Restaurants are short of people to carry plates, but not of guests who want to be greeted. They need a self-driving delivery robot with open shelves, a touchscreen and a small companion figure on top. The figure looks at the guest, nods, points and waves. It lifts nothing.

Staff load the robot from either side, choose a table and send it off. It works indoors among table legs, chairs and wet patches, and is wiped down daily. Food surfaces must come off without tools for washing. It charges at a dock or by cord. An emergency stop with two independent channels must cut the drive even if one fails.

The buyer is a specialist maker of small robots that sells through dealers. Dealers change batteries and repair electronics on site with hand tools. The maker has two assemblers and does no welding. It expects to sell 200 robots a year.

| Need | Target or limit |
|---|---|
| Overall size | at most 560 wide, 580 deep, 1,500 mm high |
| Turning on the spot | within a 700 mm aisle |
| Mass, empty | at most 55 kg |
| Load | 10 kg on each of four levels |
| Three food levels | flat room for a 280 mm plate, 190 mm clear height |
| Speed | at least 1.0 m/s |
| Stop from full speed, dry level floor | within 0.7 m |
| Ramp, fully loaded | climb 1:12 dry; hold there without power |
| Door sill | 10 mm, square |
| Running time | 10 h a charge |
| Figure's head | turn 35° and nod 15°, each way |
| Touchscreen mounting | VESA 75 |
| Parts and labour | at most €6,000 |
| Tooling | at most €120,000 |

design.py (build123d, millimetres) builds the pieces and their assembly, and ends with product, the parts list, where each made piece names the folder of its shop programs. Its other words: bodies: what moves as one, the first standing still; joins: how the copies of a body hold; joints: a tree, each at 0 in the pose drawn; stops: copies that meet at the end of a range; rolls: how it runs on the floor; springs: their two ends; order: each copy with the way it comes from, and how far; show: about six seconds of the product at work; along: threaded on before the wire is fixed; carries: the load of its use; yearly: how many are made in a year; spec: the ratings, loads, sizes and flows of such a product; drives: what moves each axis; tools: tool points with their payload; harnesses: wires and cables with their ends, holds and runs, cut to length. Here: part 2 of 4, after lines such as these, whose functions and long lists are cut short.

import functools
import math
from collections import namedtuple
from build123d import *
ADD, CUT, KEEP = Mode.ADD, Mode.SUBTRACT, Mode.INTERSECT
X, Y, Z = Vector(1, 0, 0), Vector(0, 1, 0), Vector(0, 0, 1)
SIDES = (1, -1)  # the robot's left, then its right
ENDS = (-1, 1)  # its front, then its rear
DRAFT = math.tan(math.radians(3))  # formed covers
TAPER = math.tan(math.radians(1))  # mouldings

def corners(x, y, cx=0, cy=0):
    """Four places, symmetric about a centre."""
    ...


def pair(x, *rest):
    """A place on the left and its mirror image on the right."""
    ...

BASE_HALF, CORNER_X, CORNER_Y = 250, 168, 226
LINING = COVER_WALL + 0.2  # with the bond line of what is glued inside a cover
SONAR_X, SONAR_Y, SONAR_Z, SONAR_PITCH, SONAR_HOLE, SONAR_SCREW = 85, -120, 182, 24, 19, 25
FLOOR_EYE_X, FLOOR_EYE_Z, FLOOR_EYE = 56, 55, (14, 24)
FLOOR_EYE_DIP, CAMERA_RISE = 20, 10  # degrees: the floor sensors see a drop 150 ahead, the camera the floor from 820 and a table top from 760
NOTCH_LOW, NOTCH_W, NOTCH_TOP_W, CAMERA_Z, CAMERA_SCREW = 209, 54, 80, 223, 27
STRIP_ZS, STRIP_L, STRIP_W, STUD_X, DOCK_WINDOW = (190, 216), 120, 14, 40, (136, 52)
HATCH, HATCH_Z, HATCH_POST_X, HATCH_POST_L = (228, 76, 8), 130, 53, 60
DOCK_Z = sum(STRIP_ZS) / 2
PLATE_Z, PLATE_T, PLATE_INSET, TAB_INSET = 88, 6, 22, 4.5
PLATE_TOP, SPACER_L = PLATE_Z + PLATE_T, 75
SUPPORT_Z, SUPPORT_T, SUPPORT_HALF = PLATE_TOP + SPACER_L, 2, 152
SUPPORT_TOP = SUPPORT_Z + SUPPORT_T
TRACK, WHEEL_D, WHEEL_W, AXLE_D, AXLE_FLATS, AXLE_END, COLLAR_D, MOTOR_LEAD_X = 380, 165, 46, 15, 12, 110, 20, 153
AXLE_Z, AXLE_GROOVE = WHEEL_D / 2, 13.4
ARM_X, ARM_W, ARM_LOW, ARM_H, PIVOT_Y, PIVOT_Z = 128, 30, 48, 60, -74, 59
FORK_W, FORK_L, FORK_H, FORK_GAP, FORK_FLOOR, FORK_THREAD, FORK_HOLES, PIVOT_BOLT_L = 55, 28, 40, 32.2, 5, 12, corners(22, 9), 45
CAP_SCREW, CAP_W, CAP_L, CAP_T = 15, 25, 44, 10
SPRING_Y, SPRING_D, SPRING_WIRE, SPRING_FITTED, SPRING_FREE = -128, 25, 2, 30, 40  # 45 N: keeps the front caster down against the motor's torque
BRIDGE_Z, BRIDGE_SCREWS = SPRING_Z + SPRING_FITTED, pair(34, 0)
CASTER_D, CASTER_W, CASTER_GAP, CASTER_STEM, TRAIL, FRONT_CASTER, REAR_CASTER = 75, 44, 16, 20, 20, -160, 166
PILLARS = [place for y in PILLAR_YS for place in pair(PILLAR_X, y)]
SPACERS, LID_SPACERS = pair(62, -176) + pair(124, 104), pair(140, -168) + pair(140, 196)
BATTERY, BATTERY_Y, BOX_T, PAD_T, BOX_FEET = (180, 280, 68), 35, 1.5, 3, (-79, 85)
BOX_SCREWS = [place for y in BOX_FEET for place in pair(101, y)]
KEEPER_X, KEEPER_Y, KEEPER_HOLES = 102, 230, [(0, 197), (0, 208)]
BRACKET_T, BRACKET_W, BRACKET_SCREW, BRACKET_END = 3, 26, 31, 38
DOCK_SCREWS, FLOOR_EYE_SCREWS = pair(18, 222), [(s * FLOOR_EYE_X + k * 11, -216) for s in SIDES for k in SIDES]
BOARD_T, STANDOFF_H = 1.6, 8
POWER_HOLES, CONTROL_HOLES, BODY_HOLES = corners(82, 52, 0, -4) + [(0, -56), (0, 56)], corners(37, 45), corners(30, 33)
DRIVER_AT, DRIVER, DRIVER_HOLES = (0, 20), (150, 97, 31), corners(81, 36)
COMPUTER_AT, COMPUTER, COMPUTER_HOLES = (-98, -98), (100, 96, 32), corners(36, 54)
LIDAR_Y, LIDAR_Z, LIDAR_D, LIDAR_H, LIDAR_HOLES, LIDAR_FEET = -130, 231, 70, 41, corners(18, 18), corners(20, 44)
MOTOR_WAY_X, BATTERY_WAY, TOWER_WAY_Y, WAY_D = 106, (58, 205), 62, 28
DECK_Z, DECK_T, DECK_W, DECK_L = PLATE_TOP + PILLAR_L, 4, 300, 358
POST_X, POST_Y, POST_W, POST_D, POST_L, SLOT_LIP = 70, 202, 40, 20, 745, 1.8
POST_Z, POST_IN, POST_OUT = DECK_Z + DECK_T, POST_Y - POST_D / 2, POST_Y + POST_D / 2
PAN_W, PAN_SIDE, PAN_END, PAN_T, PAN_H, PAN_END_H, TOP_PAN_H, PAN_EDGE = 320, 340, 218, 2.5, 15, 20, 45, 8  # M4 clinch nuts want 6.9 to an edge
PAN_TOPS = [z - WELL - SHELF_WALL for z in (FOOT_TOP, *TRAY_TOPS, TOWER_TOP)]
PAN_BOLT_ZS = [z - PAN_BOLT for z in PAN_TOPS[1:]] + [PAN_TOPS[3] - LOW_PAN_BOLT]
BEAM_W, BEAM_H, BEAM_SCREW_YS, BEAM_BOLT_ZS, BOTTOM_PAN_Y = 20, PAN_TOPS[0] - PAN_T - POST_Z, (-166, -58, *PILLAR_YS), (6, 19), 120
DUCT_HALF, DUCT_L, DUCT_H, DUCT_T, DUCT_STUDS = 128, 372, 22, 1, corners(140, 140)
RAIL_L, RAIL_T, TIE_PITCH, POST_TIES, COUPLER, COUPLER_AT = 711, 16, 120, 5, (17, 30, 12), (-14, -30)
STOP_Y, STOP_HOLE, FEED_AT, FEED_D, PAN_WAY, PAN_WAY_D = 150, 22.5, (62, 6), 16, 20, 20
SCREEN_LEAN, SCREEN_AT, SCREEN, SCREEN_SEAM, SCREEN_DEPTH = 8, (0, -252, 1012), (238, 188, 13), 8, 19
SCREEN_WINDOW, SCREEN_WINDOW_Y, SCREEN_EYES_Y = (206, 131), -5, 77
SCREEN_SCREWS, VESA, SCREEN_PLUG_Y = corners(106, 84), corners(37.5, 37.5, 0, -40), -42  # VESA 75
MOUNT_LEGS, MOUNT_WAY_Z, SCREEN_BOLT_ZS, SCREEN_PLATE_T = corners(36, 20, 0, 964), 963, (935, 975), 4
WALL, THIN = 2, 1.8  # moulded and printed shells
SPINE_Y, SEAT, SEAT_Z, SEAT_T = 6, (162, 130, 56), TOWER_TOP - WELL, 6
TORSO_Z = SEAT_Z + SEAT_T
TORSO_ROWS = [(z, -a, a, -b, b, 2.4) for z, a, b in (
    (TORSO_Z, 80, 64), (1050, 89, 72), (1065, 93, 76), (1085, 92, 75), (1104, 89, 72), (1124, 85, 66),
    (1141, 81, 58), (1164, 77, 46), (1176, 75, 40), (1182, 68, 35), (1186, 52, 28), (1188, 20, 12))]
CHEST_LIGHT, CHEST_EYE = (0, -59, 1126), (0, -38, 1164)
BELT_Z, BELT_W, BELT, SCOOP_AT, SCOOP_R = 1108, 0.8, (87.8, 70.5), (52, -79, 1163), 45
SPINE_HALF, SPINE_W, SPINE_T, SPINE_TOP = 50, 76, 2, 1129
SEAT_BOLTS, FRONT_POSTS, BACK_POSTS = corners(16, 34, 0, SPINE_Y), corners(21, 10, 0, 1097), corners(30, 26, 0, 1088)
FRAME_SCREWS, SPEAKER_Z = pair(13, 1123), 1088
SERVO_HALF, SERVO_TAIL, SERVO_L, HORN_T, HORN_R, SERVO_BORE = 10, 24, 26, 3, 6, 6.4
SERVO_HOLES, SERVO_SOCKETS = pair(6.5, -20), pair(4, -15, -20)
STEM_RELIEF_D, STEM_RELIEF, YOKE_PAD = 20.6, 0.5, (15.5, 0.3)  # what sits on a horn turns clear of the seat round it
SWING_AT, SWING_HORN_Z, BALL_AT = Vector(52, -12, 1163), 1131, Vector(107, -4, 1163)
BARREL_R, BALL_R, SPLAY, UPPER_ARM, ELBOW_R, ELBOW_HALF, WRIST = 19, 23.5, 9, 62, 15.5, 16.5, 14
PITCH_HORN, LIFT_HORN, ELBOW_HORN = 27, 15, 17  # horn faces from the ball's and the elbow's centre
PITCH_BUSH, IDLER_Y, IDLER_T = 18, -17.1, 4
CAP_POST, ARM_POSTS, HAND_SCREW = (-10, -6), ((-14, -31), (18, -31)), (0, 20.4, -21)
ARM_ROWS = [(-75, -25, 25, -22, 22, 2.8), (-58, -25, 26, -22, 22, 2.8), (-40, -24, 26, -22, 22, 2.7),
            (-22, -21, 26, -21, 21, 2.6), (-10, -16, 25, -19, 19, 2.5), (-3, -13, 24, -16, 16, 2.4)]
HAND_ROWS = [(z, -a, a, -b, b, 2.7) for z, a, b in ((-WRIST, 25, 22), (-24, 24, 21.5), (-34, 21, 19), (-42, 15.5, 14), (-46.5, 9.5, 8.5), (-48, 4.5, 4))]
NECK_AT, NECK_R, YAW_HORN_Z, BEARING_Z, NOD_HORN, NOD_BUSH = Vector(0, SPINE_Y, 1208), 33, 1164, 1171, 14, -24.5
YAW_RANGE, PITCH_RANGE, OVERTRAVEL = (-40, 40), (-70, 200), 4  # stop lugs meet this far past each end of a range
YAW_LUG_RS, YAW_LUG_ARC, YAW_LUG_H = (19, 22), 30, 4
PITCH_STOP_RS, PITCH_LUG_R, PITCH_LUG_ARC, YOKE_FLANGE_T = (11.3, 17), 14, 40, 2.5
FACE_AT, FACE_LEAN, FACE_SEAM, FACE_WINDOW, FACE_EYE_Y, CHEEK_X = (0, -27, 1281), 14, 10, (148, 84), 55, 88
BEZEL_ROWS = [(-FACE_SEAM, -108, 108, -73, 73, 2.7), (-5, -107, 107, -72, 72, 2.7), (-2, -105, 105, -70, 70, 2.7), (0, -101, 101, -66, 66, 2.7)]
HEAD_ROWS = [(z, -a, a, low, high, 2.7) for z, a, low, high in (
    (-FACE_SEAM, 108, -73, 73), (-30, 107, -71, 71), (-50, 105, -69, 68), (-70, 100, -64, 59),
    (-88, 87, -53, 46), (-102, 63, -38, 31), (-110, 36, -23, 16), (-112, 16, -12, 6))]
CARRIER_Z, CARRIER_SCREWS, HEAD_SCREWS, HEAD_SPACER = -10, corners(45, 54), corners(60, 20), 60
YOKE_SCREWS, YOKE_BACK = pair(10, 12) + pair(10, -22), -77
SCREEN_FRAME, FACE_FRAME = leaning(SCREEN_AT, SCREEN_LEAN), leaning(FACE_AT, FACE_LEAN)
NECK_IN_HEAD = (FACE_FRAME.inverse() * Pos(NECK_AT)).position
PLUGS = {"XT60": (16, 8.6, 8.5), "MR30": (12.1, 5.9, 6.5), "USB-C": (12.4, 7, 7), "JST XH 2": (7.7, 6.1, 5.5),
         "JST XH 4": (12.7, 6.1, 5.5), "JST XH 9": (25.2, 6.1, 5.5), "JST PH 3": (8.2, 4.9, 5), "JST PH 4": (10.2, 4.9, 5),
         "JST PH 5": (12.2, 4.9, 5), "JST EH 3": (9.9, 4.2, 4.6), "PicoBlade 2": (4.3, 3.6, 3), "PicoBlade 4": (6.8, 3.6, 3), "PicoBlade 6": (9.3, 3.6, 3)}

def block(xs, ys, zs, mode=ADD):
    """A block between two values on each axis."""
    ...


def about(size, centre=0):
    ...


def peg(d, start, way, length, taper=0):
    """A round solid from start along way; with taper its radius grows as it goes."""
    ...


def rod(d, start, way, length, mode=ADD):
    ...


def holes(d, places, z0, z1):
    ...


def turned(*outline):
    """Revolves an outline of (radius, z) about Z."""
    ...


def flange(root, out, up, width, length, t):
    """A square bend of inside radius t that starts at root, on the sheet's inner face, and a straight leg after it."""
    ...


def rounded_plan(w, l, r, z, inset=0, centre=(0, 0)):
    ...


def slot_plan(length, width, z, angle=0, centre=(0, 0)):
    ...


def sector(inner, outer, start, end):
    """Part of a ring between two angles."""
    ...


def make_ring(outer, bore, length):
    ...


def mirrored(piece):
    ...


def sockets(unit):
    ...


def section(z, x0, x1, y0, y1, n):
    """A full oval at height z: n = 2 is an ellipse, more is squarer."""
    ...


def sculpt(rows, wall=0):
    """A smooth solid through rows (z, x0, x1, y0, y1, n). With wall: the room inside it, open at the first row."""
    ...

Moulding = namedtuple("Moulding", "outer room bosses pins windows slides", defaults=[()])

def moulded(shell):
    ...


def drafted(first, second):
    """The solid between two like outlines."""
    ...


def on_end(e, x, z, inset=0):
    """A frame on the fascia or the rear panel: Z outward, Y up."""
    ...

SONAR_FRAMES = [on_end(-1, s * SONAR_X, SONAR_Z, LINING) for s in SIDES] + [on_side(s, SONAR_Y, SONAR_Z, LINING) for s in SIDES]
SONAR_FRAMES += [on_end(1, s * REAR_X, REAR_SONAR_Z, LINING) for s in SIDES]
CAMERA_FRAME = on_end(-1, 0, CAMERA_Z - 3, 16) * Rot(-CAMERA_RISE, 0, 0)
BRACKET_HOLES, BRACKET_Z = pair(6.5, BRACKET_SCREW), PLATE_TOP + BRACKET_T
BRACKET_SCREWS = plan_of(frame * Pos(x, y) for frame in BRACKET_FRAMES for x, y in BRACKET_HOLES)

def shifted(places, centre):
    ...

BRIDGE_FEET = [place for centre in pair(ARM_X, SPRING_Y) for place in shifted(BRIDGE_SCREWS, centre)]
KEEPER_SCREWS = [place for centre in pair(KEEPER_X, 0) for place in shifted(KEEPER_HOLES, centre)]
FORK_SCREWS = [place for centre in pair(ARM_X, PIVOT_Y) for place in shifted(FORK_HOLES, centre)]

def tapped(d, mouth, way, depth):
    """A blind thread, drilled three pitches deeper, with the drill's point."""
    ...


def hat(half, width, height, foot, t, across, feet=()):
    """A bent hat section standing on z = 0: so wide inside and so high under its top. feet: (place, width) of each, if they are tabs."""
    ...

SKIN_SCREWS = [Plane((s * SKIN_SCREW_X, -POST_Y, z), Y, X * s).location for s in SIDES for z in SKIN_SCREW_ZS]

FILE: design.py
def make_cable_cover():
    """Hangs under the top pan, and keeps the cables and the stop button's body out of the food bay."""
    with BuildPart() as cover:
        hat(DUCT_HALF, DUCT_L, DUCT_H, 17, DUCT_T, X)
        holes(4.5, DUCT_STUDS, 0, DUCT_T)
    return cover.part


POST_SCREWS = [place for centre in corners(POST_X, POST_Y) for place in shifted(pair(POST_W / 4, 0), centre)]
BEAM_SCREWS = [place for y in BEAM_SCREW_YS for place in pair(POST_X, y)]
BEAM_THREADS = [*((5, (0, y, 0), Z, 14) for y in BEAM_SCREW_YS), *((3, (0, e * BOTTOM_PAN_Y, BEAM_H), -Z, 9) for e in ENDS),
                *((5, (0, e * POST_IN, z), Y * -e, 17) for e in ENDS for z in BEAM_BOLT_ZS)]


def make_deck():
    """A channel on the pillars, with a tongue into each upright"""
    t = DECK_T
    with BuildPart() as deck:
        block(about(DECK_W - 4 * t), about(DECK_L), (0, t))
        extrude(rounded_plan(PAN_END, 2 * POST_OUT + 2, 6, 0), t)
        for s in SIDES:
            flange((s * (DECK_W / 2 - 2 * t), 0, t), X * s, Z, DECK_L, BEAM_H - t, t)
        holes(9, PILLARS, 0, t)
        holes(5.5, POST_SCREWS + BEAM_SCREWS, 0, t)
        holes(WAY_D, [(0, TOWER_WAY_Y)], 0, t)
    return deck.part


def make_deck_beam():
    """Screwed to the deck between a front and a rear post, which are bolted to its ends"""
    with BuildPart() as beam:
        block(about(BEAM_W), about(2 * POST_IN), (0, BEAM_H))
        for hole in BEAM_THREADS:
            tapped(*hole)
    return beam.part


def post_section():
    """Profile 20 x 40, slot 6"""
    with BuildSketch() as profile:
        RectangleRounded(POST_W, POST_D, 1.5)
        with Locations([Pos(s * POST_W / 4, 0) * Rot(0, 0, turn) for s in SIDES for turn in (0, 180, -90 * s)]):
            Polygon((-3, 11), (-3, 8.2), (-5.5, 8.2), (-5.5, 6.7), (-2.9, 4.1), (2.9, 4.1), (5.5, 6.7), (5.5, 8.2), (3, 8.2), (3, 11), align=None, mode=CUT)
        with Locations(pair(POST_W / 4, 0)):
            Circle(2.1, mode=CUT)
        Polygon((2.7, -6), (5.9, -2.8), (5.9, 2.8), (2.7, 6), (-2.7, 6), (-5.9, 2.8), (-5.9, -2.8), (-2.7, -6), align=None, mode=CUT)
    return profile.sketch


def make_post():
    with BuildPart() as post:
        extrude(post_section(), POST_L)
        holes(5, pair(POST_W / 4, 0), 0, 16)
        for z in PAN_BOLT_ZS:
            rod(4.5, (0, -POST_D / 2, z - POST_Z), Y, POST_D, CUT)
        for z in BEAM_BOLT_ZS:
            rod(5.5, (0, -POST_D / 2, z), Y, POST_D, CUT)
        for z in SCREEN_BOLT_ZS:
            rod(4, (0, -POST_D / 2, z - POST_Z), Y, POST_D / 2, CUT)
    return post.part


# ---------------------------------------------------------------- Touchscreen

def screen_half(face, inset, past=0):
    """From the seam to the front or the back face, with a rounded edge."""
    way = math.copysign(1, face + SCREEN_SEAM)
    with BuildPart() as half:
        loft([rounded_plan(*SCREEN, z, inset + 2 * TAPER * (z + SCREEN_SEAM) * way) for z in (-SCREEN_SEAM - way * past, face - way * inset)], ruled=True)
        fillet(half.edges().group_by(Axis.Z)[-1 if way > 0 else 0], (3 if way > 0 else 6) - inset)
    return half.part


def screen_bezel_moulding():
    bosses = [peg(5, (x, y, -SCREEN_SEAM), Z, 7, TAPER) for x, y in SCREEN_SCREWS]
    pins = [peg(1.7, (x, y, -SCREEN_SEAM), Z, 6.4) for x, y in SCREEN_SCREWS]
    windows = [drafted(*(rounded_plan(*SCREEN_WINDOW, 2, z, -0.2 * z, (0, SCREEN_WINDOW_Y)) for z in (-WALL, 1))),
               drafted(*(slot_plan(14 + z / 5, 7 + z / 5, z, 90, (-80, SCREEN_EYES_Y)) for z in (-WALL, 1))),
               *(peg(6, (x, SCREEN_EYES_Y, -WALL), Z, 3, 0.2) for x in (-38, 0))]
    return Moulding(screen_half(0, 0), screen_half(0, WALL, 0.5), bosses, pins, windows)


def make_screen_bezel():
    return moulded(screen_bezel_moulding())


def screen_back_moulding():
    """Four sunken screws, four inserts, a cable hole, and four ribs that stiffen it and hold the display in the bezel"""
    deep = SCREEN_DEPTH - SCREEN_SEAM
    bosses = [peg(8.4, (x, y, -SCREEN_SEAM), -Z, deep, TAPER) for x, y in SCREEN_SCREWS]
    bosses += [peg(9, (x, y, 7 - SCREEN_DEPTH), -Z, 7, TAPER) for x, y in VESA]
    bosses += [drafted(*(rounded_plan(1.1, length, 0.4, -SCREEN_SEAM - d, -d * TAPER, centre) for d in (0, deep)))
               for x, length in ((90, 120), (VESA[0][0] - 4.3, 170)) for centre in pair(x, 0)]
    pins = [peg(2.6, (x, y, -SCREEN_SEAM), -Z, WALL) for x, y in SCREEN_SCREWS]
    windows = [peg(5.2, (x, y, -SCREEN_SEAM - WALL), -Z, deep, TAPER) for x, y in SCREEN_SCREWS]
    windows += [peg(5, (x, y, 7 - SCREEN_DEPTH), -Z, 8) for x, y in VESA] + [peg(18, (0, SCREEN_PLUG_Y, WALL - SCREEN_DEPTH), -Z, 3, 0.1)]
    return Moulding(screen_half(-SCREEN_DEPTH, 0), screen_half(-SCREEN_DEPTH, WALL, 0.5), bosses, pins, windows)


def make_screen_back():
    return moulded(screen_back_moulding())


def make_screen_mount():
    """A leaning VESA 75 plate on four level legs that pass through the skin"""
    with BuildPart() as mount:
        for x, z in MOUNT_LEGS:
            rod(10, (x, -POST_OUT - SCREEN_PLATE_T, z), -Y, 40)
        with Locations(SCREEN_FRAME):
            Box(200, 200, 2 * SCREEN_DEPTH + 2, mode=CUT)
        extrude(SCREEN_FRAME * rounded_plan(88, 88, 6, -SCREEN_DEPTH, centre=(0, -40)), -4)
        with Locations(SCREEN_FRAME * Pos(0, 0, -SCREEN_DEPTH)):
            with Locations(VESA):
                Cylinder(2.25, 10, mode=CUT)
            with Locations((0, SCREEN_PLUG_Y)):
                Cylinder(11, 10, mode=CUT)
        for x, z in MOUNT_LEGS:
            rod(2.8, (x, -POST_OUT - SCREEN_PLATE_T, z), -Y, 11, CUT)
    return mount.part


SCREEN_BOLTS = [place for z in SCREEN_BOLT_ZS for place in pair(POST_X, z)]


def make_screen_plate():
    """Across the front posts"""
    t = SCREEN_PLATE_T
    with BuildPart() as plate:
        extrude(rounded_plan(2 * POST_X + 18, 68, 4, 0, centre=(0, MOUNT_WAY_Z - 4)), t)
        extrude(slot_plan(42, 22, 0, 90, (0, MOUNT_WAY_Z - 6)), t, mode=CUT)
        holes(4.5, SCREEN_BOLTS, 0, t)
        holes(4, MOUNT_LEGS, 0, t)
    return plate.part


# ---------------------------------------------------------------- Companion: torso

@functools.cache
def torso_half(e, wall=0):
    with BuildPart() as half:
        add(Pos(0, SPINE_Y, 0) * sculpt(TORSO_ROWS, wall))
        if wall:
            z, x0, x1, y0, y1, n = TORSO_ROWS[0]
            extrude(Pos(0, SPINE_Y, 0) * Face(section(z - 1, x0 + 1, x1 - 1, y0 + 1, y1 - 1, n)), 5, Z)  # a blunt lower rim
        block(about(300), (SPINE_Y - e * wall / 4, e * 200), (1000, 1300), KEEP)
    return half.part


def shoulder_pocket(s, grow):
    """The scoop that a shoulder swings in; it widens toward the front."""
    low, top, inner = SWING_AT.Z - 23.5 - grow, SWING_AT.Z + 14 + grow, SWING_AT.X - BARREL_R - 1.2 - grow
    centre = (s * (inner + 50), (low + top) / 2)
    outlines = []
    for d in (-1, 90):
        with BuildSketch(Plane.XZ.offset(d - SPINE_Y)) as outline:
            with Locations(centre):
                Rectangle(100 + 2 * d * TAPER, top - low + 2 * d * TAPER)
            fillet(outline.vertices().group_by(Axis.Y)[0], 13 + grow)
            fillet(outline.vertices().group_by(Axis.Y)[-1], 3 + grow)
        outlines.append(outline.sketch)
    return drafted(*outlines)


def seam_notch(x, z, w, h, r, y):
    """A drafted notch from the torso's seam to y."""
    way = math.copysign(1, y - SPINE_Y)
    return drafted(*(Plane.XZ * rounded_plan(w, h, r, -at, -abs(at - y) * DRAFT, (x, z)) for at in (SPINE_Y - way, y)))


def neck_seat():
    return Pos(NECK_AT) * Rot(0, 90, 0) * Rot(0, 0, 180) * Solid.make_sphere(NECK_R + 0.8)


def belt_seam():
    """The fine groove round the belly."""
    with BuildPart() as groove:
        block(about(300), about(300), about(BELT_W, BELT_Z))
        extrude(Face(section(BELT_Z, *about(2 * BELT[0]), *about(2 * BELT[1], SPINE_Y), TORSO_ROWS[0][5])), BELT_W, both=True, mode=CUT)
    return groove.part


def scoop(s, grow):
    """The dished blend round a shoulder pocket's inner corner."""
    return Pos(s * SCOOP_AT[0], *SCOOP_AT[1:]) * Rot(0, 0, -90) * Solid.make_sphere(SCOOP_R + grow)


def torso_front_moulding():
    seat = SPINE_Y - SPINE_HALF
    bosses = [shoulder_pocket(s, WALL) for s in SIDES] + [peg(5.8, (x, seat, z), -Y, 30, TAPER * 0.7) for x, z in FRONT_POSTS]
    bosses += [peg(d + 3.4, Vector(at) + Y * 8, -Y, 20, TAPER) for d, at in ((12, CHEST_LIGHT), (10, CHEST_EYE))]
    bosses += [scoop(s, WALL) for s in SIDES]
    pins = [neck_seat()] + [peg(2.3, (x, seat, z), -Y, 18, -0.6 * TAPER) for x, z in FRONT_POSTS]
    pins += [seam_notch(s * SWING_AT.X, SWING_AT.Z - 23.5, 21.6, 8, 1, SWING_AT.Y - 11) for s in SIDES]
    windows = [belt_seam()] + [form(s, 0) for s in SIDES for form in (shoulder_pocket, scoop)]
    for at, seat_d, mouth_d in ((CHEST_LIGHT, 12.1, 12.1), (CHEST_EYE, 10.1, 10.4)):
        windows += [peg(mouth_d, Vector(at) + Y * 5.5, -Y, 18, TAPER), peg(seat_d, Vector(at) + Y * 5.5, Y, 2.5)]
    return Moulding(torso_half(-1), torso_half(-1, WALL), bosses, pins, windows)


def make_torso_front():
    return moulded(torso_front_moulding())


def torso_back_moulding():
    """Four sunken screws and the speaker's holes"""
    seat = SPINE_Y + SPINE_HALF
    bosses = [peg(10, (x, seat, z), Y, 30, TAPER) for x, z in BACK_POSTS]
    pins = [neck_seat()] + [peg(3.4, (x, seat, z), Y, WALL) for x, z in BACK_POSTS]
    pins += [seam_notch(s * (SWING_AT.X + 22), SWING_AT.Z - 2, 60, 31.5, 3, 27) for s in SIDES]
    windows = [belt_seam()] + [peg(6.6, (x, seat + WALL, z), Y, 30, TAPER) for x, z in BACK_POSTS]
    grille = [(0, 0), *((8 * math.cos(k * math.pi / 3), 8 * math.sin(k * math.pi / 3)) for k in range(6))]
    windows += [peg(3, (x, seat + 20, SPEAKER_Z + z), Y, 10, TAPER) for x, z in grille]
    return Moulding(torso_half(1), torso_half(1, WALL), bosses, pins, windows)


def make_torso_back():
    return moulded(torso_back_moulding())


def make_chest_lens():
    with BuildPart() as lens:
        turned((2.55, 0), (6, 0), (6, 11), (5, 12), (0, 12), (0, 9), (2.55, 9))
    return lens.part


def make_seat():
    """The dark foot under the torso."""
    with BuildPart() as seat:
        extrude(rounded_plan(*SEAT, 0, centre=(0, SPINE_Y)), SEAT_T)
        holes(4.5, SEAT_BOLTS, 0, SEAT_T)
        holes(FEED_D, [FEED_AT], 0, SEAT_T)
    return seat.part


def make_spine():
    """A bent U that carries the board, the chest frame and both torso shells"""
    t = SPINE_T
    with BuildPart() as spine:
        block(about(SPINE_W), about(2 * SPINE_HALF - 4 * t, SPINE_Y), (0, t))
        for e in ENDS:
            flange((0, SPINE_Y + e * (SPINE_HALF - 2 * t), t), Y * e, Z, SPINE_W, SPINE_TOP - TORSO_Z - 2 * t, t)
        holes(5.4, SEAT_BOLTS, 0, t)
        holes(4.2, shifted(BODY_HOLES, (0, SPINE_Y)), 0, t)
        for d, places, e in ((3.4, FRONT_POSTS + FRAME_SCREWS, -1), (3.4, FRAME_SCREWS, 1), (9, FRONT_POSTS, 1), (4.2, BACK_POSTS, 1)):
            for x, z in places:
                rod(d, (x, SPINE_Y, z - TORSO_Z), Y * e, 60, CUT)
        extrude(Plane.XZ * slot_plan(30, 14, 0, 90, (0, CHEST_LIGHT[2] + 8 - TORSO_Z)), 60, mode=CUT)
    return spine.part


def servo_frame(horn, axis, tail):
    """A servo's place: the middle of its horn's face, the way the horn looks, and the way its tail points."""
    return Plane(horn, axis.cross(tail), axis).location


def swing_servo(s):
    return servo_frame((s * SWING_AT.X, SWING_AT.Y, SWING_HORN_Z), Z, X * -s)


YAW_SERVO, NOD_SERVO = servo_frame((0, SPINE_Y, YAW_HORN_Z), Z, Y), servo_frame(NECK_AT + X * NOD_HORN, X, Z)


def servo_seat(frame, depth=3):
    """Clears the horn and the two fixing screws in the wall that a servo lies against."""
    add(frame * peg(17, (0, 0, -HORN_T), Z, depth), mode=CUT)
    add([frame * peg(2.3, (x, y, -HORN_T), Z, depth) for x, y in SERVO_HOLES], mode=CUT)


def horn_seat(frame, depth):
    """Two screw holes and the cable way in what sits on a horn."""
    add([frame * peg(d, (x, 0, 0), Z, depth) for d, x in ((2.3, HORN_R), (2.3, -HORN_R), (SERVO_BORE, 0))], mode=CUT)


def make_chest_frame():
    """Holds both swing servos with their bushes, the yaw servo and the neck bearing (6804); two ribs on the bearing's boss stop the neck"""
    inner, deck, top = SPINE_HALF - SPINE_T, SWING_HORN_Z - HORN_T, YAW_HORN_Z - HORN_T
    ribs = (deck - 16, SWING_HORN_Z + 4.5)
    with BuildPart() as frame:
        block(about(36), about(2 * inner, SPINE_Y), (deck - 10, SWING_HORN_Z))
        block(about(2 * SWING_AT.X), about(26, SWING_AT.Y), (deck, SWING_HORN_Z))
        block(about(36), (SPINE_Y - 16, SPINE_Y + 25), (deck, YAW_HORN_Z))
        block(about(2 * SWING_AT.X), about(2.4, SWING_AT.Y + 11.8), ribs)
        block(about(29), about(2 * inner - 20, SPINE_Y), (ribs[0], top), CUT)
        block(about(2 * SWING_AT.X), about(2.4, SWING_AT.Y - 11.8), ribs)
        block(about(36), (SWING_AT.Y - 13, SWING_AT.Y + 4), (deck, SWING_HORN_Z))
        rod(37, (0, SPINE_Y, top), Z, BEARING_Z + 7 - top)
        for e, limit in zip(ENDS, YAW_RANGE):
            rib = sector(YAW_LUG_RS[0] - 1, YAW_LUG_RS[1], *about(YAW_LUG_ARC, 90 + limit + e * (OVERTRAVEL + YAW_LUG_ARC)))
            extrude(Pos(0, SPINE_Y, top) * rib, BEARING_Z + 7 - top)
        rod(29, (0, SPINE_Y, YAW_HORN_Z), Z, 20, CUT)
        rod(32.3, (0, SPINE_Y, BEARING_Z), Z, 7, CUT)
        add(peg(32.3, (0, SPINE_Y, BEARING_Z + 6.5), Z, 1, 1), mode=CUT)
        servo_seat(YAW_SERVO)
        for s in SIDES:
            rod(27, (s * SWING_AT.X, SWING_AT.Y, deck), Z, 8)
            rod(23.3, (s * SWING_AT.X, SWING_AT.Y, SWING_HORN_Z), Z, 5, CUT)
            add(peg(23.3, (s * SWING_AT.X, SWING_AT.Y, SWING_HORN_Z + 4.5), Z, 1, 1), mode=CUT)
            servo_seat(swing_servo(s))
        add([servo * peg(STEM_RELIEF_D, (0, 0, 0), -Z, STEM_RELIEF) for servo in (YAW_SERVO, *map(swing_servo, SIDES))], mode=CUT)
        rod(12, CHEST_LIGHT, Y, 30, CUT)
        for x, z in FRAME_SCREWS:
            rod(2.3, (x, SPINE_Y - inner, z), Y, 9, CUT)
            rod(2.3, (x, SPINE_Y + inner, z), -Y, 9, CUT)
    return frame.part


# ---------------------------------------------------------------- Companion: arms

BALL_IN_SHOULDER = BALL_AT - SWING_AT
PITCH_SERVO = servo_frame(BALL_IN_SHOULDER - X * PITCH_HORN, X, Y)  # in the left shoulder's frame
LIFT_SERVO = servo_frame(Y * LIFT_HORN, Y, -Z)  # in an upper arm's frame


def shoulder_form(inset):
    """An upright barrel and a wing that narrows toward the ball; the origin is on the swing axis, level with the ball."""
    end = PITCH_SERVO.position.X - (HORN_T if inset else 0.5)
    rear = BALL_IN_SHOULDER.Y + SERVO_TAIL + 2.5 - inset
    with BuildPart() as form:
        rod(2 * (BARREL_R - inset), (0, 0, inset - 22), Z, 35 - 2 * inset)
        fillet(form.edges().sort_by(Axis.Z)[0], 12 - inset)
        fillet(form.edges().sort_by(Axis.Z)[-1], 3 - inset)
        for x, front, low in ((inset - 3, -17.5, -19), (end, -5, -12.6)):
            with BuildSketch(Plane.YZ.offset(x)) as wing:
                with Locations((front + inset, low + inset)):
                    Rectangle(rear - front - inset, 12.6 - low - 2 * inset, align=Align.MIN)
                fillet(wing.vertices().group_by(Axis.X)[0], 11 - inset)
                fillet(wing.vertices().group_by(Axis.X)[-1], 4.5 - inset)
        loft(ruled=True)
    return form.part


@functools.cache
def shoulder_shell():
    horn = SWING_HORN_Z - SWING_AT.Z
    with BuildPart() as shell:
        add(shoulder_form(0))
        turned((0, horn), (9.4, horn), (9.9, horn + 0.5), (9.9, -18), (0, -18))
        travel = PITCH_RANGE[1] - PITCH_RANGE[0] + 2 * OVERTRAVEL
        stop = sector(*PITCH_STOP_RS, *about(360 - travel - PITCH_LUG_ARC, 270))  # behind the yoke's flange
        extrude(PITCH_SERVO * Pos(0, 0, -HORN_T) * stop, HORN_T + YOKE_FLANGE_T)
        add(shoulder_form(THIN), mode=CUT)
        rod(16.6, (0, 0, horn + 2.5), Z, 14, CUT)
        horn_seat(Pos(0, 0, horn) * Rot(0, 0, 90), 3)
        servo_seat(PITCH_SERVO)
        add(PITCH_SERVO * peg(PITCH_BUSH + 0.3, (0, 0, -HORN_T), Z, HORN_T), mode=CUT)
        rod(5.5, (*CAP_POST, -19), Z, 19)
        rod(7.5, (*CAP_POST, 0), Z, 12)
        for d, z0, z1 in ((1.7, -7, 0), (2.5, 0, 2), (5, 2, 14)):
            holes(d, [CAP_POST], z0, z1)
    return shell.part


def half_of(shell, plane):
    with BuildPart() as half:
        add(shell)
        split(bisect_by=plane)
    return half.part


def make_left_shoulder():
    """Split level with the ball, so that its servo goes in"""
    return half_of(shoulder_shell(), Plane.YX)


def make_left_shoulder_cap():
    return half_of(shoulder_shell(), Plane.XY)


def ball_form(inset):
    """The shoulder ball: a barrel about Y with nearly spherical ends."""
    with BuildPart() as ball:
        rod(2 * (BALL_R - inset), (0, inset - 24, 0), Y, 48 - 2 * inset)
        fillet(ball.edges().filter_by(GeomType.CIRCLE), 19 - inset)
    return ball.part


def make_left_arm_yoke():
    """A fork from the pitch horn into the ball: one leg on the lift horn, one with a bush; its shutter closes the ball's slot"""
    on_horn = Plane(X * -PITCH_HORN, Z, X)
    with BuildPart() as yoke:
        block((-22, 0), (-22, -2.4), about(16))
        rod(16, Y * IDLER_Y, -Y, IDLER_T)
        add(ball_form(THIN + 0.6 + IDLER_T), mode=CUT)
        with BuildSketch():
            Polygon((-22, 2.4), (-SERVO_HALF - 1, 2.4), (-SERVO_HALF - 1, LIFT_HORN - 2.5), (-8.5, LIFT_HORN), (0, LIFT_HORN), (0, LIFT_HORN + 5.5), (-22, LIFT_HORN + 5.5), align=None)
        extrude(amount=8, both=True)
        rod(17, Y * LIFT_HORN, Y, 2.5)
        extrude(Plane.XZ * sector(19.5, 23, 54, 203), 7.5, both=True)
        add(ball_form(THIN + 0.6), mode=KEEP)
        extrude(Plane.YZ * slot_plan(18, 12, -PITCH_HORN, 90), 9.5)
        rod(20, X * -PITCH_HORN, X, YOKE_FLANGE_T)
        extrude(on_horn * sector(HORN_R, PITCH_LUG_R, *about(PITCH_LUG_ARC, 90 + sum(PITCH_RANGE) / 2)), YOKE_FLANGE_T)  # stop lug
        add(on_horn * make_ring(2 * PITCH_STOP_RS[1], *YOKE_PAD), mode=CUT)
        horn_seat(on_horn.location, PITCH_HORN - SERVO_HALF)
        horn_seat(LIFT_SERVO, 6)
        rod(4.6, (-HORN_R, LIFT_HORN + 2.5, 0), Y, 4, CUT)
        rod(8.2, Y * IDLER_Y, -Y, IDLER_T + 1, CUT)
    return yoke.part


def upper_arm_form(inset):
    """The ball and the arm below it, with a crease round the ball in front and behind."""
    with BuildPart() as form:
        add(sculpt(ARM_ROWS, inset))
        for e in ENDS:
            rod(2 * (BALL_R + 0.3 + inset), (0, e * (14.2 - inset), 0), Y * e, 20, CUT)
        if inset:
            block(about(80), about(80), (-90, ELBOW_R + 3 - UPPER_ARM), CUT)
            block(about(80), (-40, -8 + inset), (-90, 22 + inset - UPPER_ARM), CUT)
            block(about(80), about(80), (-8, 10), CUT)
        add(ball_form(inset))
    return form.part


@functools.cache
def upper_arm_shell():
    elbow = Vector(0, 0, -UPPER_ARM)
    with BuildPart() as room:
        add(upper_arm_form(THIN))
        for x, z in ARM_POSTS:
            rod(5.5, (x, 0, z), -Y, 30, CUT)
            rod(7.5, (x, 0, z), Y, 30, CUT)
        add([LIFT_SERVO * peg(7, (x, y, -HORN_T), Z, 12) for x, y in SERVO_HOLES], mode=CUT)
    with BuildPart() as arm:
        add(upper_arm_form(0))
        add(room.part, mode=CUT)
        extrude(Plane.XZ * sector(18, 30, 43, 199), 6.5, both=True, mode=CUT)
        rod(5.8, Y * IDLER_Y, -Y, IDLER_T + 2)  # runs in the yoke's bush
        # The elbow's fork, and the relief that lets the hand fold up
        rod(2 * ELBOW_R + 1.4, elbow - X * ELBOW_HORN, X, 2 * ELBOW_HORN, CUT)
        block(about(2 * ELBOW_HORN), about(80), (-90, -UPPER_ARM), CUT)
        block(about(2 * ELBOW_HORN), (-40, -8), (-90, 22 - UPPER_ARM), CUT)
        with BuildSketch(Plane(elbow, Y, X)):
            Polygon((0, 0), (-13, 0), (-16, 22), (-40, 22), (-40, -20), (0, -20), align=None)
            Circle(WRIST - 0.8, mode=CUT)
        extrude(amount=40, both=True, mode=CUT)
        block((6, 14.5), (-4, 13), (8 - UPPER_ARM, 21 - UPPER_ARM), CUT)  # cable way
        rod(8, elbow + X * ELBOW_HORN, X, 4.2, CUT)
        for e in ENDS:
            rod(2.3, elbow + Vector(-ELBOW_HORN, e * HORN_R, 0), -X, 3, CUT)
            rod(4.6, elbow + Vector(-ELBOW_HORN - 2.5, e * HORN_R, 0), -X, 10, CUT)
        for x, y in SERVO_HOLES:
            add([LIFT_SERVO * peg(2.3, (x, y, -HORN_T), Z, 2.5), LIFT_SERVO * peg(4.6, (x, y, -0.5), Z, 12)], mode=CUT)
        for x, z in ARM_POSTS:
            rod(1.7, (x, 0, z), -Y, 7, CUT)
            rod(2.5, (x, 0, z), Y, 2, CUT)
            rod(5, (x, 2, z), Y, 30, CUT)
    return arm.part


def make_left_arm_front():
    return half_of(upper_arm_shell(), Plane.XZ)


def make_left_arm_back():
    return half_of(upper_arm_shell(), Plane.ZX)


def elbow_servo(s):
    return servo_frame(X * (-s * ELBOW_HORN), X * -s, -Z)


@functools.cache
def make_left_elbow():
    """The barrel round the elbow servo, with the plate that closes the hand."""
    _, x0, x1, y0, y1, n = HAND_ROWS[0]
    gap, seat = THIN + 0.25, HORN_T - ELBOW_HORN
    with BuildPart() as elbow:
        rod(2 * ELBOW_R, X * -ELBOW_HALF, X, 2 * ELBOW_HALF)
        fillet(elbow.edges().filter_by(GeomType.CIRCLE), 1)
        block(about(2 * ELBOW_HALF), about(25), (-WRIST - 1, 0))
        extrude(Face(section(-WRIST, x0 + gap, x1 - gap, y0 + gap, y1 - gap, n)), 2.5, -Z)
        block((-ELBOW_HALF, seat), about(20), (-SERVO_TAIL, -WRIST))
        block(about(8), (12, HAND_SCREW[1] - 2), (HAND_SCREW[2] - 3.5, -WRIST))
        rod(22, X * seat, X, ELBOW_HALF - THIN - seat, CUT)
        block((seat, ELBOW_HALF - THIN), about(21), (-30, 0), CUT)
        extrude(Plane.YZ.offset(8) * sector(5, 20, 15, 125), 6.5, mode=CUT)  # cable way
        rod(5.8, X * ELBOW_HALF, X, 4.3)
        servo_seat(elbow_servo(1))
        rod(1.7, HAND_SCREW, -Y, 9, CUT)
    return elbow.part


def make_hand():
    with BuildPart() as hand:
        add(sculpt(HAND_ROWS))
        add(sculpt(HAND_ROWS, THIN), mode=CUT)
        rod(7.5, Vector(HAND_SCREW) - Y * 2, Y, 2.6)
        rod(2.5, HAND_SCREW, -Y, 4, CUT)
        rod(4.8, HAND_SCREW, Y, 4, CUT)
    return hand.part


def make_right_shoulder():
    return mirrored(make_left_shoulder())


def make_right_shoulder_cap():
    return mirrored(make_left_shoulder_cap())


def make_right_arm_yoke():
    return mirrored(make_left_arm_yoke())


def make_right_arm_front():
    return mirrored(make_left_arm_front())


def make_right_arm_back():
    return mirrored(make_left_arm_back())


def make_right_elbow():
    return mirrored(make_left_elbow())

# ---------------------------------------------------------------- Companion: neck and head

def make_neck():
    """A bowl about the pitch axis, on a hollow stem that runs in the neck bearing."""
    horn, shoulder = YAW_HORN_Z - NECK_AT.Z, BEARING_Z + 7 - NECK_AT.Z
    with BuildPart() as cradle:
        block((NOD_HORN - HORN_T, NOD_HORN - 0.5), about(25), (-NECK_R, SERVO_TAIL))
        for e in ENDS:
            block((4, NOD_HORN - HORN_T), (e * (SERVO_HALF + 0.5), e * 12.5), (-NECK_R, 6))
        block((NOD_BUSH, NOD_BUSH + 8.5), about(14), (-NECK_R, 6))
        Sphere(NECK_R - 1, mode=KEEP)
    with BuildPart() as neck:
        Sphere(NECK_R)
        block(about(80), about(80), (shoulder + 1.5, 14), KEEP)
        extrude(sector(*YAW_LUG_RS, *about(YAW_LUG_ARC, 90)), shoulder - YAW_LUG_H)  # stop lug
        with BuildPart(mode=CUT):
            Sphere(NECK_R - WALL)
            block(about(80), about(80), (shoulder + 4, 40), KEEP)
        turned((0, horn), (9.4, horn), (9.85, horn + 0.5), (9.85, shoulder), (11.5, shoulder), (11.5, shoulder + 2), (0, shoulder + 2))
        block(about(80), about(20), (-4, 20), CUT)  # for the screwdriver
        block((-40, -22), (0, 20), (0, 20), CUT)  # for the yoke's leg
        add(cradle.part)
        rod(16.6, (0, 0, horn + 2.5), Z, 20, CUT)
        horn_seat(Pos(0, 0, horn), 3)
        servo_seat(Pos(-NECK_AT) * NOD_SERVO)
        rod(2.3, X * NOD_BUSH, X, 9, CUT)
    return neck.part


def make_head_yoke():
    """Straddles the pitch servo and reaches back to the head shell"""
    _, y, z = NECK_IN_HEAD
    legs = ((NOD_HORN + 2.2, NOD_HORN + 6.2), (NOD_BUSH - 4.6, NOD_BUSH - 1.8))
    with BuildPart() as yoke:
        rod(18, (NOD_HORN, y, z), X, 5.5)
        rod(14, (legs[1][0], y, z), X, legs[1][1] - legs[1][0])
        for leg, start in zip(legs, (2.5, 0)):
            block(leg, (y + start, y + 32), about(14, z))
        block((legs[1][0], legs[0][1]), (y + 28.5, y + 33), about(14, z))
        block(about(30), (y + 28.5, y + 33), (YOKE_BACK, z))
        block(about(30), (y + 28.5, YOKE_SCREWS[0][1] + 6), (YOKE_BACK, YOKE_BACK + 4))
        block(about(3), (y + 30, YOKE_SCREWS[0][1] + 2), (YOKE_BACK, z))
        horn_seat(Plane((NOD_HORN, y, z), Z, X).location, 6)
        rod(6.3, (NOD_BUSH, y, z), -X, 5, CUT)
        holes(3.9, YOKE_SCREWS, YOKE_BACK, YOKE_BACK + 4)
    return yoke.part


def head_shell_moulding():
    seat = CARRIER_Z - 2 - HEAD_SPACER
    bosses = [peg(10, (x, y, seat), -Z, 40, TAPER) for x, y in HEAD_SCREWS] + [peg(7, (x, y, YOKE_BACK), -Z, 40, TAPER * 0.6) for x, y in YOKE_SCREWS]
    pins = [peg(3.4, (x, y, seat), -Z, WALL) for x, y in HEAD_SCREWS] + [peg(2.8, (x, y, YOKE_BACK), -Z, 29, -0.6 * TAPER) for x, y in YOKE_SCREWS]
    windows = [peg(6.6, (x, y, seat - WALL), -Z, 40, TAPER) for x, y in HEAD_SCREWS]
    neck = peg(2 * NECK_R + 1.4, NECK_IN_HEAD + Y * 16, -Y, 70, TAPER)
    return Moulding(sculpt(HEAD_ROWS), sculpt(HEAD_ROWS, WALL), bosses, pins, windows, [neck])


def make_head_shell():
    return moulded(head_shell_moulding())


def face_bezel_moulding():
    room = sculpt([(min(z, -WALL) if z > -WALL else z - (0.5 if z == -FACE_SEAM else 1), x0 + WALL, x1 - WALL, y0 + WALL, y1 - WALL, n) for z, x0, x1, y0, y1, n in BEZEL_ROWS])
    bosses = [peg(5.8, (x, y, CARRIER_Z), Z, 9, TAPER) for x, y in CARRIER_SCREWS]
    pins = [peg(2.3, (x, y, CARRIER_Z), Z, 8.4) for x, y in CARRIER_SCREWS]
    windows = [drafted(*(rounded_plan(*FACE_WINDOW, 2, z, -0.1 * z) for z in (-WALL, 1))), peg(7, (0, FACE_EYE_Y, -WALL), Z, 3, 0.1)]
    windows += [drafted(*(slot_plan(46 + z / 5, 5 + z / 5, z, 90, centre) for z in (-WALL, 1))) for centre in pair(CHEEK_X, 0)]
    return Moulding(sculpt(BEZEL_ROWS), room, bosses, pins, windows)


def make_face_bezel():
    return moulded(face_bezel_moulding())


def make_face_carrier():
    """Clamps the display to the bezel and takes the head's spacers"""
    with BuildPart() as carrier:
        extrude(rounded_plan(136, 118, 20, 0), 2)
        extrude(rounded_plan(104, 66, 4, 0), 2, mode=CUT)
        extrude(rounded_plan(28, 28, 4, 0, centre=(0, FACE_EYE_Y + 4)), 2, mode=CUT)
        holes(3.4, CARRIER_SCREWS, 0, 2)
        holes(3, HEAD_SCREWS, 0, 2)
    return carrier.part


# ---------------------------------------------------------------- Bought units

def make_hub_stator():
    """The axle, the stator and the brake's magnet; Z runs outward from the wheel's middle, the flats look along Y"""
    end, collar = AXLE_END - TRACK / 2, ARM_X + ARM_W / 2 - TRACK / 2
    with BuildPart() as stator:
        turned((0, end), (AXLE_D / 2, end), (AXLE_D / 2, collar), (COLLAR_D / 2, collar), (COLLAR_D / 2, -14), (52, -14), (52, 14), (0, 14))
        for e in ENDS:
            block(about(20), (e * AXLE_FLATS / 2, e * 10), (end, collar), CUT)
    return stator.part


def make_hub_wheel():
    with BuildPart() as wheel:
        Cylinder(WHEEL_D / 2, WHEEL_W)
        fillet(wheel.edges().filter_by(GeomType.CIRCLE), 10)
        for e in ENDS:
            add(peg(116, Z * (e * 20), Z * e, 4, 1), mode=CUT)
        Cylinder(53, 28.2, mode=CUT)
        rod(COLLAR_D + 0.1, (0, 0, 0), -Z, WHEEL_W, CUT)
    return wheel.part


def make_caster_stem():
    with BuildPart() as stem:
        with BuildSketch(Plane.XY.offset(PLATE_Z)):
            RegularPolygon(9.5, 6, major_radius=False)
        extrude(amount=-6)
        rod(10, (0, 0, PLATE_Z + CASTER_STEM), -Z, CASTER_STEM + 32)
    return stem.part


def make_caster_fork():
    axle, head = CASTER_D / 2, CASTER_D + 1
    with BuildPart() as fork:
        with BuildSketch(Plane.YZ):
            Polygon((-10, head), (-10, 50), (TRAIL - 8, axle - 9), (TRAIL + 9, axle - 9), (TRAIL + 9, 50), (12, head), align=None)
        extrude(amount=CASTER_GAP / 2 - 0.1, both=True)
        rod(28, (0, 0, head), Z, PLATE_Z - 6.05 - head)
        rod(10.1, (0, 0, PLATE_Z), -Z, 33, CUT)
        rod(8, (-CASTER_W / 2, TRAIL, axle), X, CASTER_W, CUT)
    return fork.part


def make_caster_wheel():
    """Both wheels on their axle"""
    with BuildPart() as wheel:
        for s in SIDES:
            rod(CASTER_D, X * (s * CASTER_GAP / 2), X * s, (CASTER_W - CASTER_GAP) / 2)
        fillet(wheel.edges().filter_by(GeomType.CIRCLE), 5)
        rod(7.9, X * (-CASTER_GAP / 2), X, CASTER_GAP)
    return wheel.part


def make_pivot_bolt():
    with BuildPart() as bolt:
        turned((0, -PIVOT_BOLT_L - 13), (4, -PIVOT_BOLT_L - 13), (4, -PIVOT_BOLT_L), (4.98, -PIVOT_BOLT_L), (4.98, 0), (8, 0), (8, 7), (0, 7))
        with BuildSketch(Plane.XY.offset(7)):
            RegularPolygon(2.5, 6, major_radius=False)
        extrude(amount=-4, mode=CUT)
    return bolt.part


def make_pivot_bush():
    with BuildPart() as bush:
        turned((5.02, -9), (6.03, -9), (6.03, 0), (9, 0), (9, 1), (5.02, 1))
    return bush.part


def make_pitch_bush():
    """The horn runs in its bore; its flange lies on the shoulder."""
    with BuildPart() as bush:
        turned((8.025, 0.1 - HORN_T), (PITCH_BUSH / 2, 0.1 - HORN_T), (PITCH_BUSH / 2, -0.5), (11, -0.5), (11, -0.05), (8.025, -0.05))
    return bush.part


def make_battery():
    with BuildPart() as battery:
        for inset, mode in ((0, ADD), (7, CUT)):  # its handle
            extrude(rounded_plan(94, 68, 12, 28, inset, (0, BATTERY[1] / 2)), 12, mode=mode)
        extrude(rounded_plan(*BATTERY[:2], 5, 0), BATTERY[2])
        sockets("Battery")
    return battery.part


def boxed_unit(name, size, places):
    """A finned case on a 2 mm foot plate."""
    with BuildPart() as unit:
        extrude(rounded_plan(*size[:2], 3, 0), size[2])
        extrude(rounded_plan(2 * places[1][0] + 10, 2 * places[1][1] + 10, 3, 0), 2)
        for k in range(-4, 5):
            block(about(3, 7 * k), about(50), (size[2] - 4, size[2]), CUT)
        holes(3.4, places, 0, 2)
        sockets(name)
    return unit.part


def make_lidar():
    r = LIDAR_D / 2
    with BuildPart() as lidar:
        turned((0, 0), (r, 0), (r, 21), (r - 2, 21), (r - 3, LIDAR_H - 2), (r - 5, LIDAR_H), (0, LIDAR_H))
        holes(3, LIDAR_HOLES, 0, 6)
        sockets("Lidar")
    return lidar.part


def make_depth_camera():
    with BuildPart() as camera:
        block(about(40), about(14), (-12, 7.5))
        block(about(2 * CAMERA_SCREW + 7), about(14), (-1.6, 0))
        holes(2.4, pair(CAMERA_SCREW, 0), -2, 0)
        holes(8, [(0, 0), *pair(13, 0)], 6.5, 8)
        sockets("Depth camera")
    return camera.part


def make_sonar():
    with BuildPart() as sonar:
        block(about(2 * SONAR_SCREW + 6), about(20), (-1.6, 0))
        block(about(13), about(7, 3), (-7, 0))
        for x, y in pair(SONAR_PITCH / 2, 0):
            rod(16, (x, y, 0), Z, 11)
            rod(7, (x, y, 0), Z, 12)
        holes(2.4, pair(SONAR_SCREW, 0), -2, 0)
        sockets("Sonar")
    return sonar.part


def make_floor_sensor():
    """Looks down at the floor ahead: a long reading is a drop, a short one is something that the lidar passes over."""
    face = Pos(0, -27, -22) * Rot(FLOOR_EYE_DIP, 0, 0)
    _, y, z = (face * Pos(0, 0, -21)).position
    with BuildPart() as sensor:
        with BuildSketch(Plane.YZ):
            Polygon((5, 0), (-27, 0), (-27, -22), (y, z), (-8, z), (5, -10), align=None)
        extrude(amount=6.5, both=True)
        block(about(30), about(10), (-2, 0))
        holes(3.4, pair(11, 0), -2, 0)
        add([face * peg(8, (0, 1, z), -Y, 2.5) for z in (-5, -15)])
        sockets("Floor sensor")
    return sensor.part


def make_screen_coupler():
    with BuildPart() as coupler:
        extrude(rounded_plan(*COUPLER[:2], 1.5, 0), COUPLER[2])
        sockets("Screen coupler")
    return coupler.part


def make_dock_receiver():
    with BuildPart() as receiver:
        block(about(16), about(10), (-8, 0))
        rod(7, (0, 0, 0), Z, 4)
        sockets("Dock receiver")
    return receiver.part


def make_main_switch():
    with BuildPart() as switch:
        turned((0, -18), (10, -18), (10, -9), (10.5, -LINING), (10, -LINING), (10, 0), (11.5, 0), (11.5, 2), (8, 2), (7, 4), (0, 4))
        for s in SIDES:
            block(about(0.8, s * 4), about(4.8), (-25, -18))
    return switch.part


def make_charge_socket():
    with BuildPart() as jack:
        turned((0, -13), (3.25, -13), (3.25, -8), (4, -8), (4, 0), (5, 0), (5, 2), (2.8, 2), (2.8, -7), (1, -7), (1, 0), (0, 0))
    return jack.part


def make_stop_button():
    with BuildPart() as button:
        turned((0, -18), (11, -18), (11, 0), (14.5, 0), (14.5, 5), (9, 6), (9, 12), (19, 12), (19, 18), (14, 22), (0, 23))
    return button.part


def make_touch_display():
    with BuildPart() as display:
        block(about(232), about(146, SCREEN_WINDOW_Y), (-SCREEN_SEAM, -WALL))
        block(about(190), (60, 88), (-SCREEN_SEAM, -WALL))
        block(about(56), about(56, -40), (-15, -WALL))
        extrude(rounded_plan(*SCREEN_WINDOW, 2, -WALL, 0.6, (0, SCREEN_WINDOW_Y)), 1.5)
        sockets("Touch display")
    return display.part


def make_face_display():
    with BuildPart() as display:
        block(about(160), about(94), (CARRIER_Z, -WALL))
        chamfer(display.edges().filter_by(Axis.Z), 4)
        block(about(100), about(62), (-20, -WALL))
        extrude(rounded_plan(*FACE_WINDOW, 2, -WALL, 0.4), 1.8)
        sockets("Face display")
    return display.part


def make_face_camera():
    with BuildPart() as camera:
        block(about(18), about(11), (-5, 0))
        rod(6.6, (0, 0, 0), Z, 1.6)
    return camera.part


def make_cheek_light():
    with BuildPart() as light:
        block(about(9), about(52), (-4, 0))
        extrude(slot_plan(45, 4.2, 0, 90), 1.8)
    return light.part


def make_presence_sensor():
    with BuildPart() as sensor:
        Sphere(5)
        turned((0, 0), (5, 0), (5, -8), (6.5, -8), (6.5, -9), (4.5, -9), (4.5, -11), (0, -11))
    return sensor.part


def make_chest_lamp():
    with BuildPart() as lamp:
        turned((0, 0), (2.9, 0), (2.9, 1), (2.5, 1), (2.5, 7), (1.5, 8.3), (0, 8.6))
    return lamp.part


def make_speaker():
    with BuildPart() as speaker:
        turned((0, 0), (10, 0), (10, 8), (16, 12), (16, 15), (14, 15), (5, 12), (0, 13))
    return speaker.part


def make_servo():
    """The case: the horn's face is z = 0, the tail points to -Y, and two bus sockets lie in a step of the back."""
    with BuildPart() as case:
        block(about(2 * SERVO_HALF), (-SERVO_TAIL, 0), (-SERVO_L, -HORN_T))
        fillet(case.edges().filter_by(Axis.Z).group_by(Axis.Y)[0], 2)
        rod(2 * SERVO_HALF, (0, 0, -SERVO_L), Z, SERVO_L - HORN_T)
        block(about(30), (-30, -8), (-SERVO_L, SERVO_SOCKETS[0][2]), CUT)
        holes(9.1, [(0, 0)], -SERVO_L, 0)
        holes(2, SERVO_HOLES, -HORN_T - 5, 0)
        with Locations(SERVO_SOCKETS):
            Box(*PLUGS["JST EH 3"], rotation=(0, 0, 90), align=(Align.CENTER, Align.CENTER, Align.MIN), mode=CUT)
    return case.part


def make_servo_horn():
    r = SERVO_BORE / 2
    with BuildPart() as horn:
        turned((r, 0), (r, -SERVO_L), (4.5, -SERVO_L), (4.5, 0.1 - HORN_T), (8, 0.1 - HORN_T), (8, 0))
        holes(2, pair(HORN_R, 0), -HORN_T, 0)
    return horn.part


def make_tie_mount():
    with BuildPart() as mount:
        block(about(13), about(13), (0, 1.2))
        block(about(4), about(9), (0, 4))
        block(about(4), about(5), (1.2, 2.8), CUT)
    return mount.part


def make_grommet(sheet, hole=WAY_D, wall=2):
    r = hole / 2
    with BuildPart() as grommet:
        turned((r - wall, -3), (r - 0.5, -3), (r + 1.2, 0), (r, 0), (r, sheet), (r + 3, sheet), (r + 3, sheet + 2), (r - wall, sheet + 2))
    return grommet.part


HEADS = {"ISO4762": {2: (3.8, 2, 1.5), 4: (7, 4, 3), 5: (8.5, 5, 4), 6: (10, 6, 5), 8: (13, 8, 6)},
         "ISO7380": {3: (5.7, 1.65, 2), 4: (7.6, 2.2, 2.5), 5: (9.5, 2.75, 3)},
         "ISO10642": {3: (6.7, 0, 2)}, "ISO7045": {2: (4, 1.6, 0), 3: (5.6, 2.4, 0)}, "TAPPING": {2.2: (4.2, 1.8, 0), 2.9: (5.5, 2.4, 0), 3.5: (6.6, 2.9, 0)}}


@functools.cache
def make_screw(name):
    """A standard screw by its name, with its hexagon socket or cross recess."""
    kind, size = name.split()
    d, length = map(float, size.lstrip("M").split("x"))
    head, high, key = HEADS[kind][d]
    sunk = 0 if high else (head - d) / 2
    tip = (0.1 * d, 0.8 * d) if kind == "TAPPING" else (0.39 * d, 0.12 * d)
    crown = {"ISO4762": [(1, 0.9), (0.9, 1)], "ISO7380": [(1, 0.15), (0.9, 0.4), (0.45, 1)]}.get(kind, [(1, 0.5), (0.6, 1)])
    with BuildPart() as screw:
        turned((0, -length), (tip[0], -length), (d / 2, tip[1] - length), (d / 2, -sunk), (head / 2, 0), *((r * head / 2, z * high) for r, z in crown if high), (0, high))
        with BuildSketch(Plane.XY.offset(high)):
            if key:
                RegularPolygon(key / 2, 6, major_radius=False)
            else:
                Rectangle(head / 2, head / 8)
                Rectangle(head / 8, head / 2)
        extrude(amount=-0.55 * (high + sunk), mode=CUT)
    return screw.part


def make_hexagon(flats, length, thread, depth=0, stud=0):
    """A nut, or a spacer tapped so deep at its ends, or with a stud at its foot."""
    with BuildPart() as piece:
        with BuildSketch():
            RegularPolygon(flats / 2, 6, major_radius=False)
        extrude(amount=length)
        rod(thread, (0, 0, length), -Z, depth or length, CUT)
        if stud:
            rod(thread, (0, 0, 0), -Z, stud)
        elif depth:
            rod(thread, (0, 0, 0), Z, depth, CUT)
    return piece.part


def make_lock_nut():
    with BuildPart() as nut:
        with BuildSketch():
            RegularPolygon(8, 6, major_radius=False)
        extrude(amount=8.4)
        turned((0, 8.4), (7.5, 8.4), (6.4, 11.4), (0, 11.4))
        holes(10, [(0, 0)], 0, 11.4)
    return nut.part


def make_slot_nut():
    """For slot 6; z = 0 bears behind the slot's lips."""
    with BuildPart() as nut:
        with BuildSketch(Plane.XZ):
            Polygon((0, -3.2), (3.3, -3.2), (5.2, -1.3), (5.2, 0), (2.8, 0), (2.8, 1), (0, 1), align=None)
            mirror(about=Plane.YZ)
        extrude(amount=6, both=True)
        holes(3, [(0, 0)], -4, 2)
    return nut.part


def make_clinch_nut(d=4):
    shank, body, high = {3: (4.2, 6.3, 1.5), 4: (5.4, 7.9, 2)}[d]
    with BuildPart() as nut:
        turned((d / 2, -0.9), (shank / 2, -0.9), (shank / 2, 0), (body / 2, 0), (body / 2, high), (d / 2, high))
    return nut.part


def make_insert():
    with BuildPart() as insert:
        turned((2, -6), (2.5, -6), (2.5, 0), (2, 0))
    return insert.part


def make_stud(d, length):
    with BuildPart() as stud:
        rod(d, (0, 0, 0), Z, length)
    return stud.part


# ---------------------------------------------------------------- Places

def facing(at, way):
    return Plane(at, z_dir=way).location


def on_top(places, z):
    return [Pos(x, y, z) for x, y in places]


def beneath(places, z):
    return [Pos(x, y, z) * FLIP for x, y in places]


def within(frames, places):
    return [frame * place for frame in frames for place in places]


FLIP, ABOUT_TURN = Rot(180, 0, 0), Rot(0, 0, 180)
WHEELS = [Plane((s * TRACK / 2, 0, AXLE_Z), Y * s, X * s).location for s in SIDES]
UPRIGHTS = (ABOUT_TURN, Pos())  # rails and liners are drawn for the rear upright
STRIPS = [Plane((0, BASE_HALF + 1, z), X, -Y).location for z in STRIP_ZS]
BOARD_Z = SUPPORT_Z + STANDOFF_H
UNITS = {"Battery": [Pos(0, BATTERY_Y, PLATE_TOP)], "Motor driver": [Pos(*DRIVER_AT, SUPPORT_TOP)], "Computer": [Pos(*COMPUTER_AT, SUPPORT_TOP)],
         "Lidar": [Pos(0, LIDAR_Y, LIDAR_Z)], "Depth camera": [CAMERA_FRAME], "Dock receiver": [on_end(1, 0, DOCK_Z, 4)], "Sonar": within(SONAR_FRAMES, [Pos(0, 0, -10)]),
         "Floor sensor": on_top(pair(FLOOR_EYE_X, FLOOR_EYE_SCREWS[0][1]), PLATE_Z), "Screen coupler": [Pos(*COUPLER_AT, POST_Z)],
         "Touch display": [SCREEN_FRAME], "Face display": [FACE_FRAME]}
PAN_WAY_Z, DUCT_Z = PAN_TOPS[3] - PAN_WAY, PAN_TOPS[3] - PAN_T
SKIN_FIXINGS = within(UPRIGHTS[::-1], SKIN_SCREWS)
PAN_BOLTS = [facing((x, y, z), Y * y) for z in PAN_BOLT_ZS for x, y in corners(POST_X, POST_OUT)]

SHOULDERS = [Pos(s * SWING_AT.X, SWING_AT.Y, SWING_AT.Z) for s in SIDES]
BALLS = [Pos(s * BALL_AT.X, BALL_AT.Y, BALL_AT.Z) for s in SIDES]
UPPER_ARMS = [ball * Rot(0, -s * SPLAY, 0) for s, ball in zip(SIDES, BALLS)]
ELBOWS = within(UPPER_ARMS, [Pos(0, 0, -UPPER_ARM)])
# Neck yaw and pitch; then swing, pitch, lift and elbow of the left and of the right arm
SERVOS = [YAW_SERVO, NOD_SERVO] + [frame for s, ball, arm, elbow in zip(SIDES, BALLS, UPPER_ARMS, ELBOWS) for frame in (
    swing_servo(s), ball * servo_frame(X * (-s * PITCH_HORN), X * s, Y), arm * LIFT_SERVO, elbow * elbow_servo(s))]
HORNS = [frame * Rot(0, 0, turn) for frame, turn in zip(SERVOS, (0, -FACE_LEAN, 0, 0, SPLAY, 0, 0, 0, -SPLAY, 0))]

# Screws in metal threads go in with medium thread locker
SCREWS = {
    "Fork screw": ("ISO4762 M5x16", on_top(FORK_SCREWS, PLATE_TOP)),
    "Axle screw": ("ISO4762 M6x50", beneath([(s * ARM_X, e * CAP_SCREW) for s in SIDES for e in ENDS], ARM_LOW)),
    "Rod screw": ("ISO4762 M5x12", on_top(pair(ARM_X, SPRING_Y), BRIDGE_Z + BRACKET_T)),
    "Bridge screw": ("ISO4762 M5x10", on_top(BRIDGE_FEET, PLATE_TOP + BRACKET_T)),
    "Pillar screw": ("ISO4762 M8x20", beneath(PILLARS, PLATE_Z) + on_top(PILLARS, POST_Z)),
    "Spacer screw": ("ISO4762 M5x12", beneath(SPACERS, PLATE_Z) + on_top(SPACERS, SUPPORT_TOP)),
    "Box screw": ("ISO7380 M4x6", within(UNITS["Battery"], on_top(BOX_SCREWS, BOX_T))),
    "Keeper screw": ("ISO7380 M4x8", on_top(KEEPER_SCREWS, PLATE_TOP + BRACKET_T)),
    "Hatch screw": ("ISO7380 M4x12", [facing(at, Y) for at in pair(KEEPER_X, KEEPER_Y + 6, HATCH_Z)]),
    "Electrode screw": ("ISO7380 M4x10", on_top(DOCK_SCREWS, SUPPORT_TOP + 4)),
    "Floor sensor screw": ("ISO7045 M3x6", beneath(FLOOR_EYE_SCREWS, PLATE_Z - 2)),
    "Bracket screw": ("ISO7380 M3x12", on_top(BRACKET_SCREWS, BRACKET_Z + BRACKET_T)),
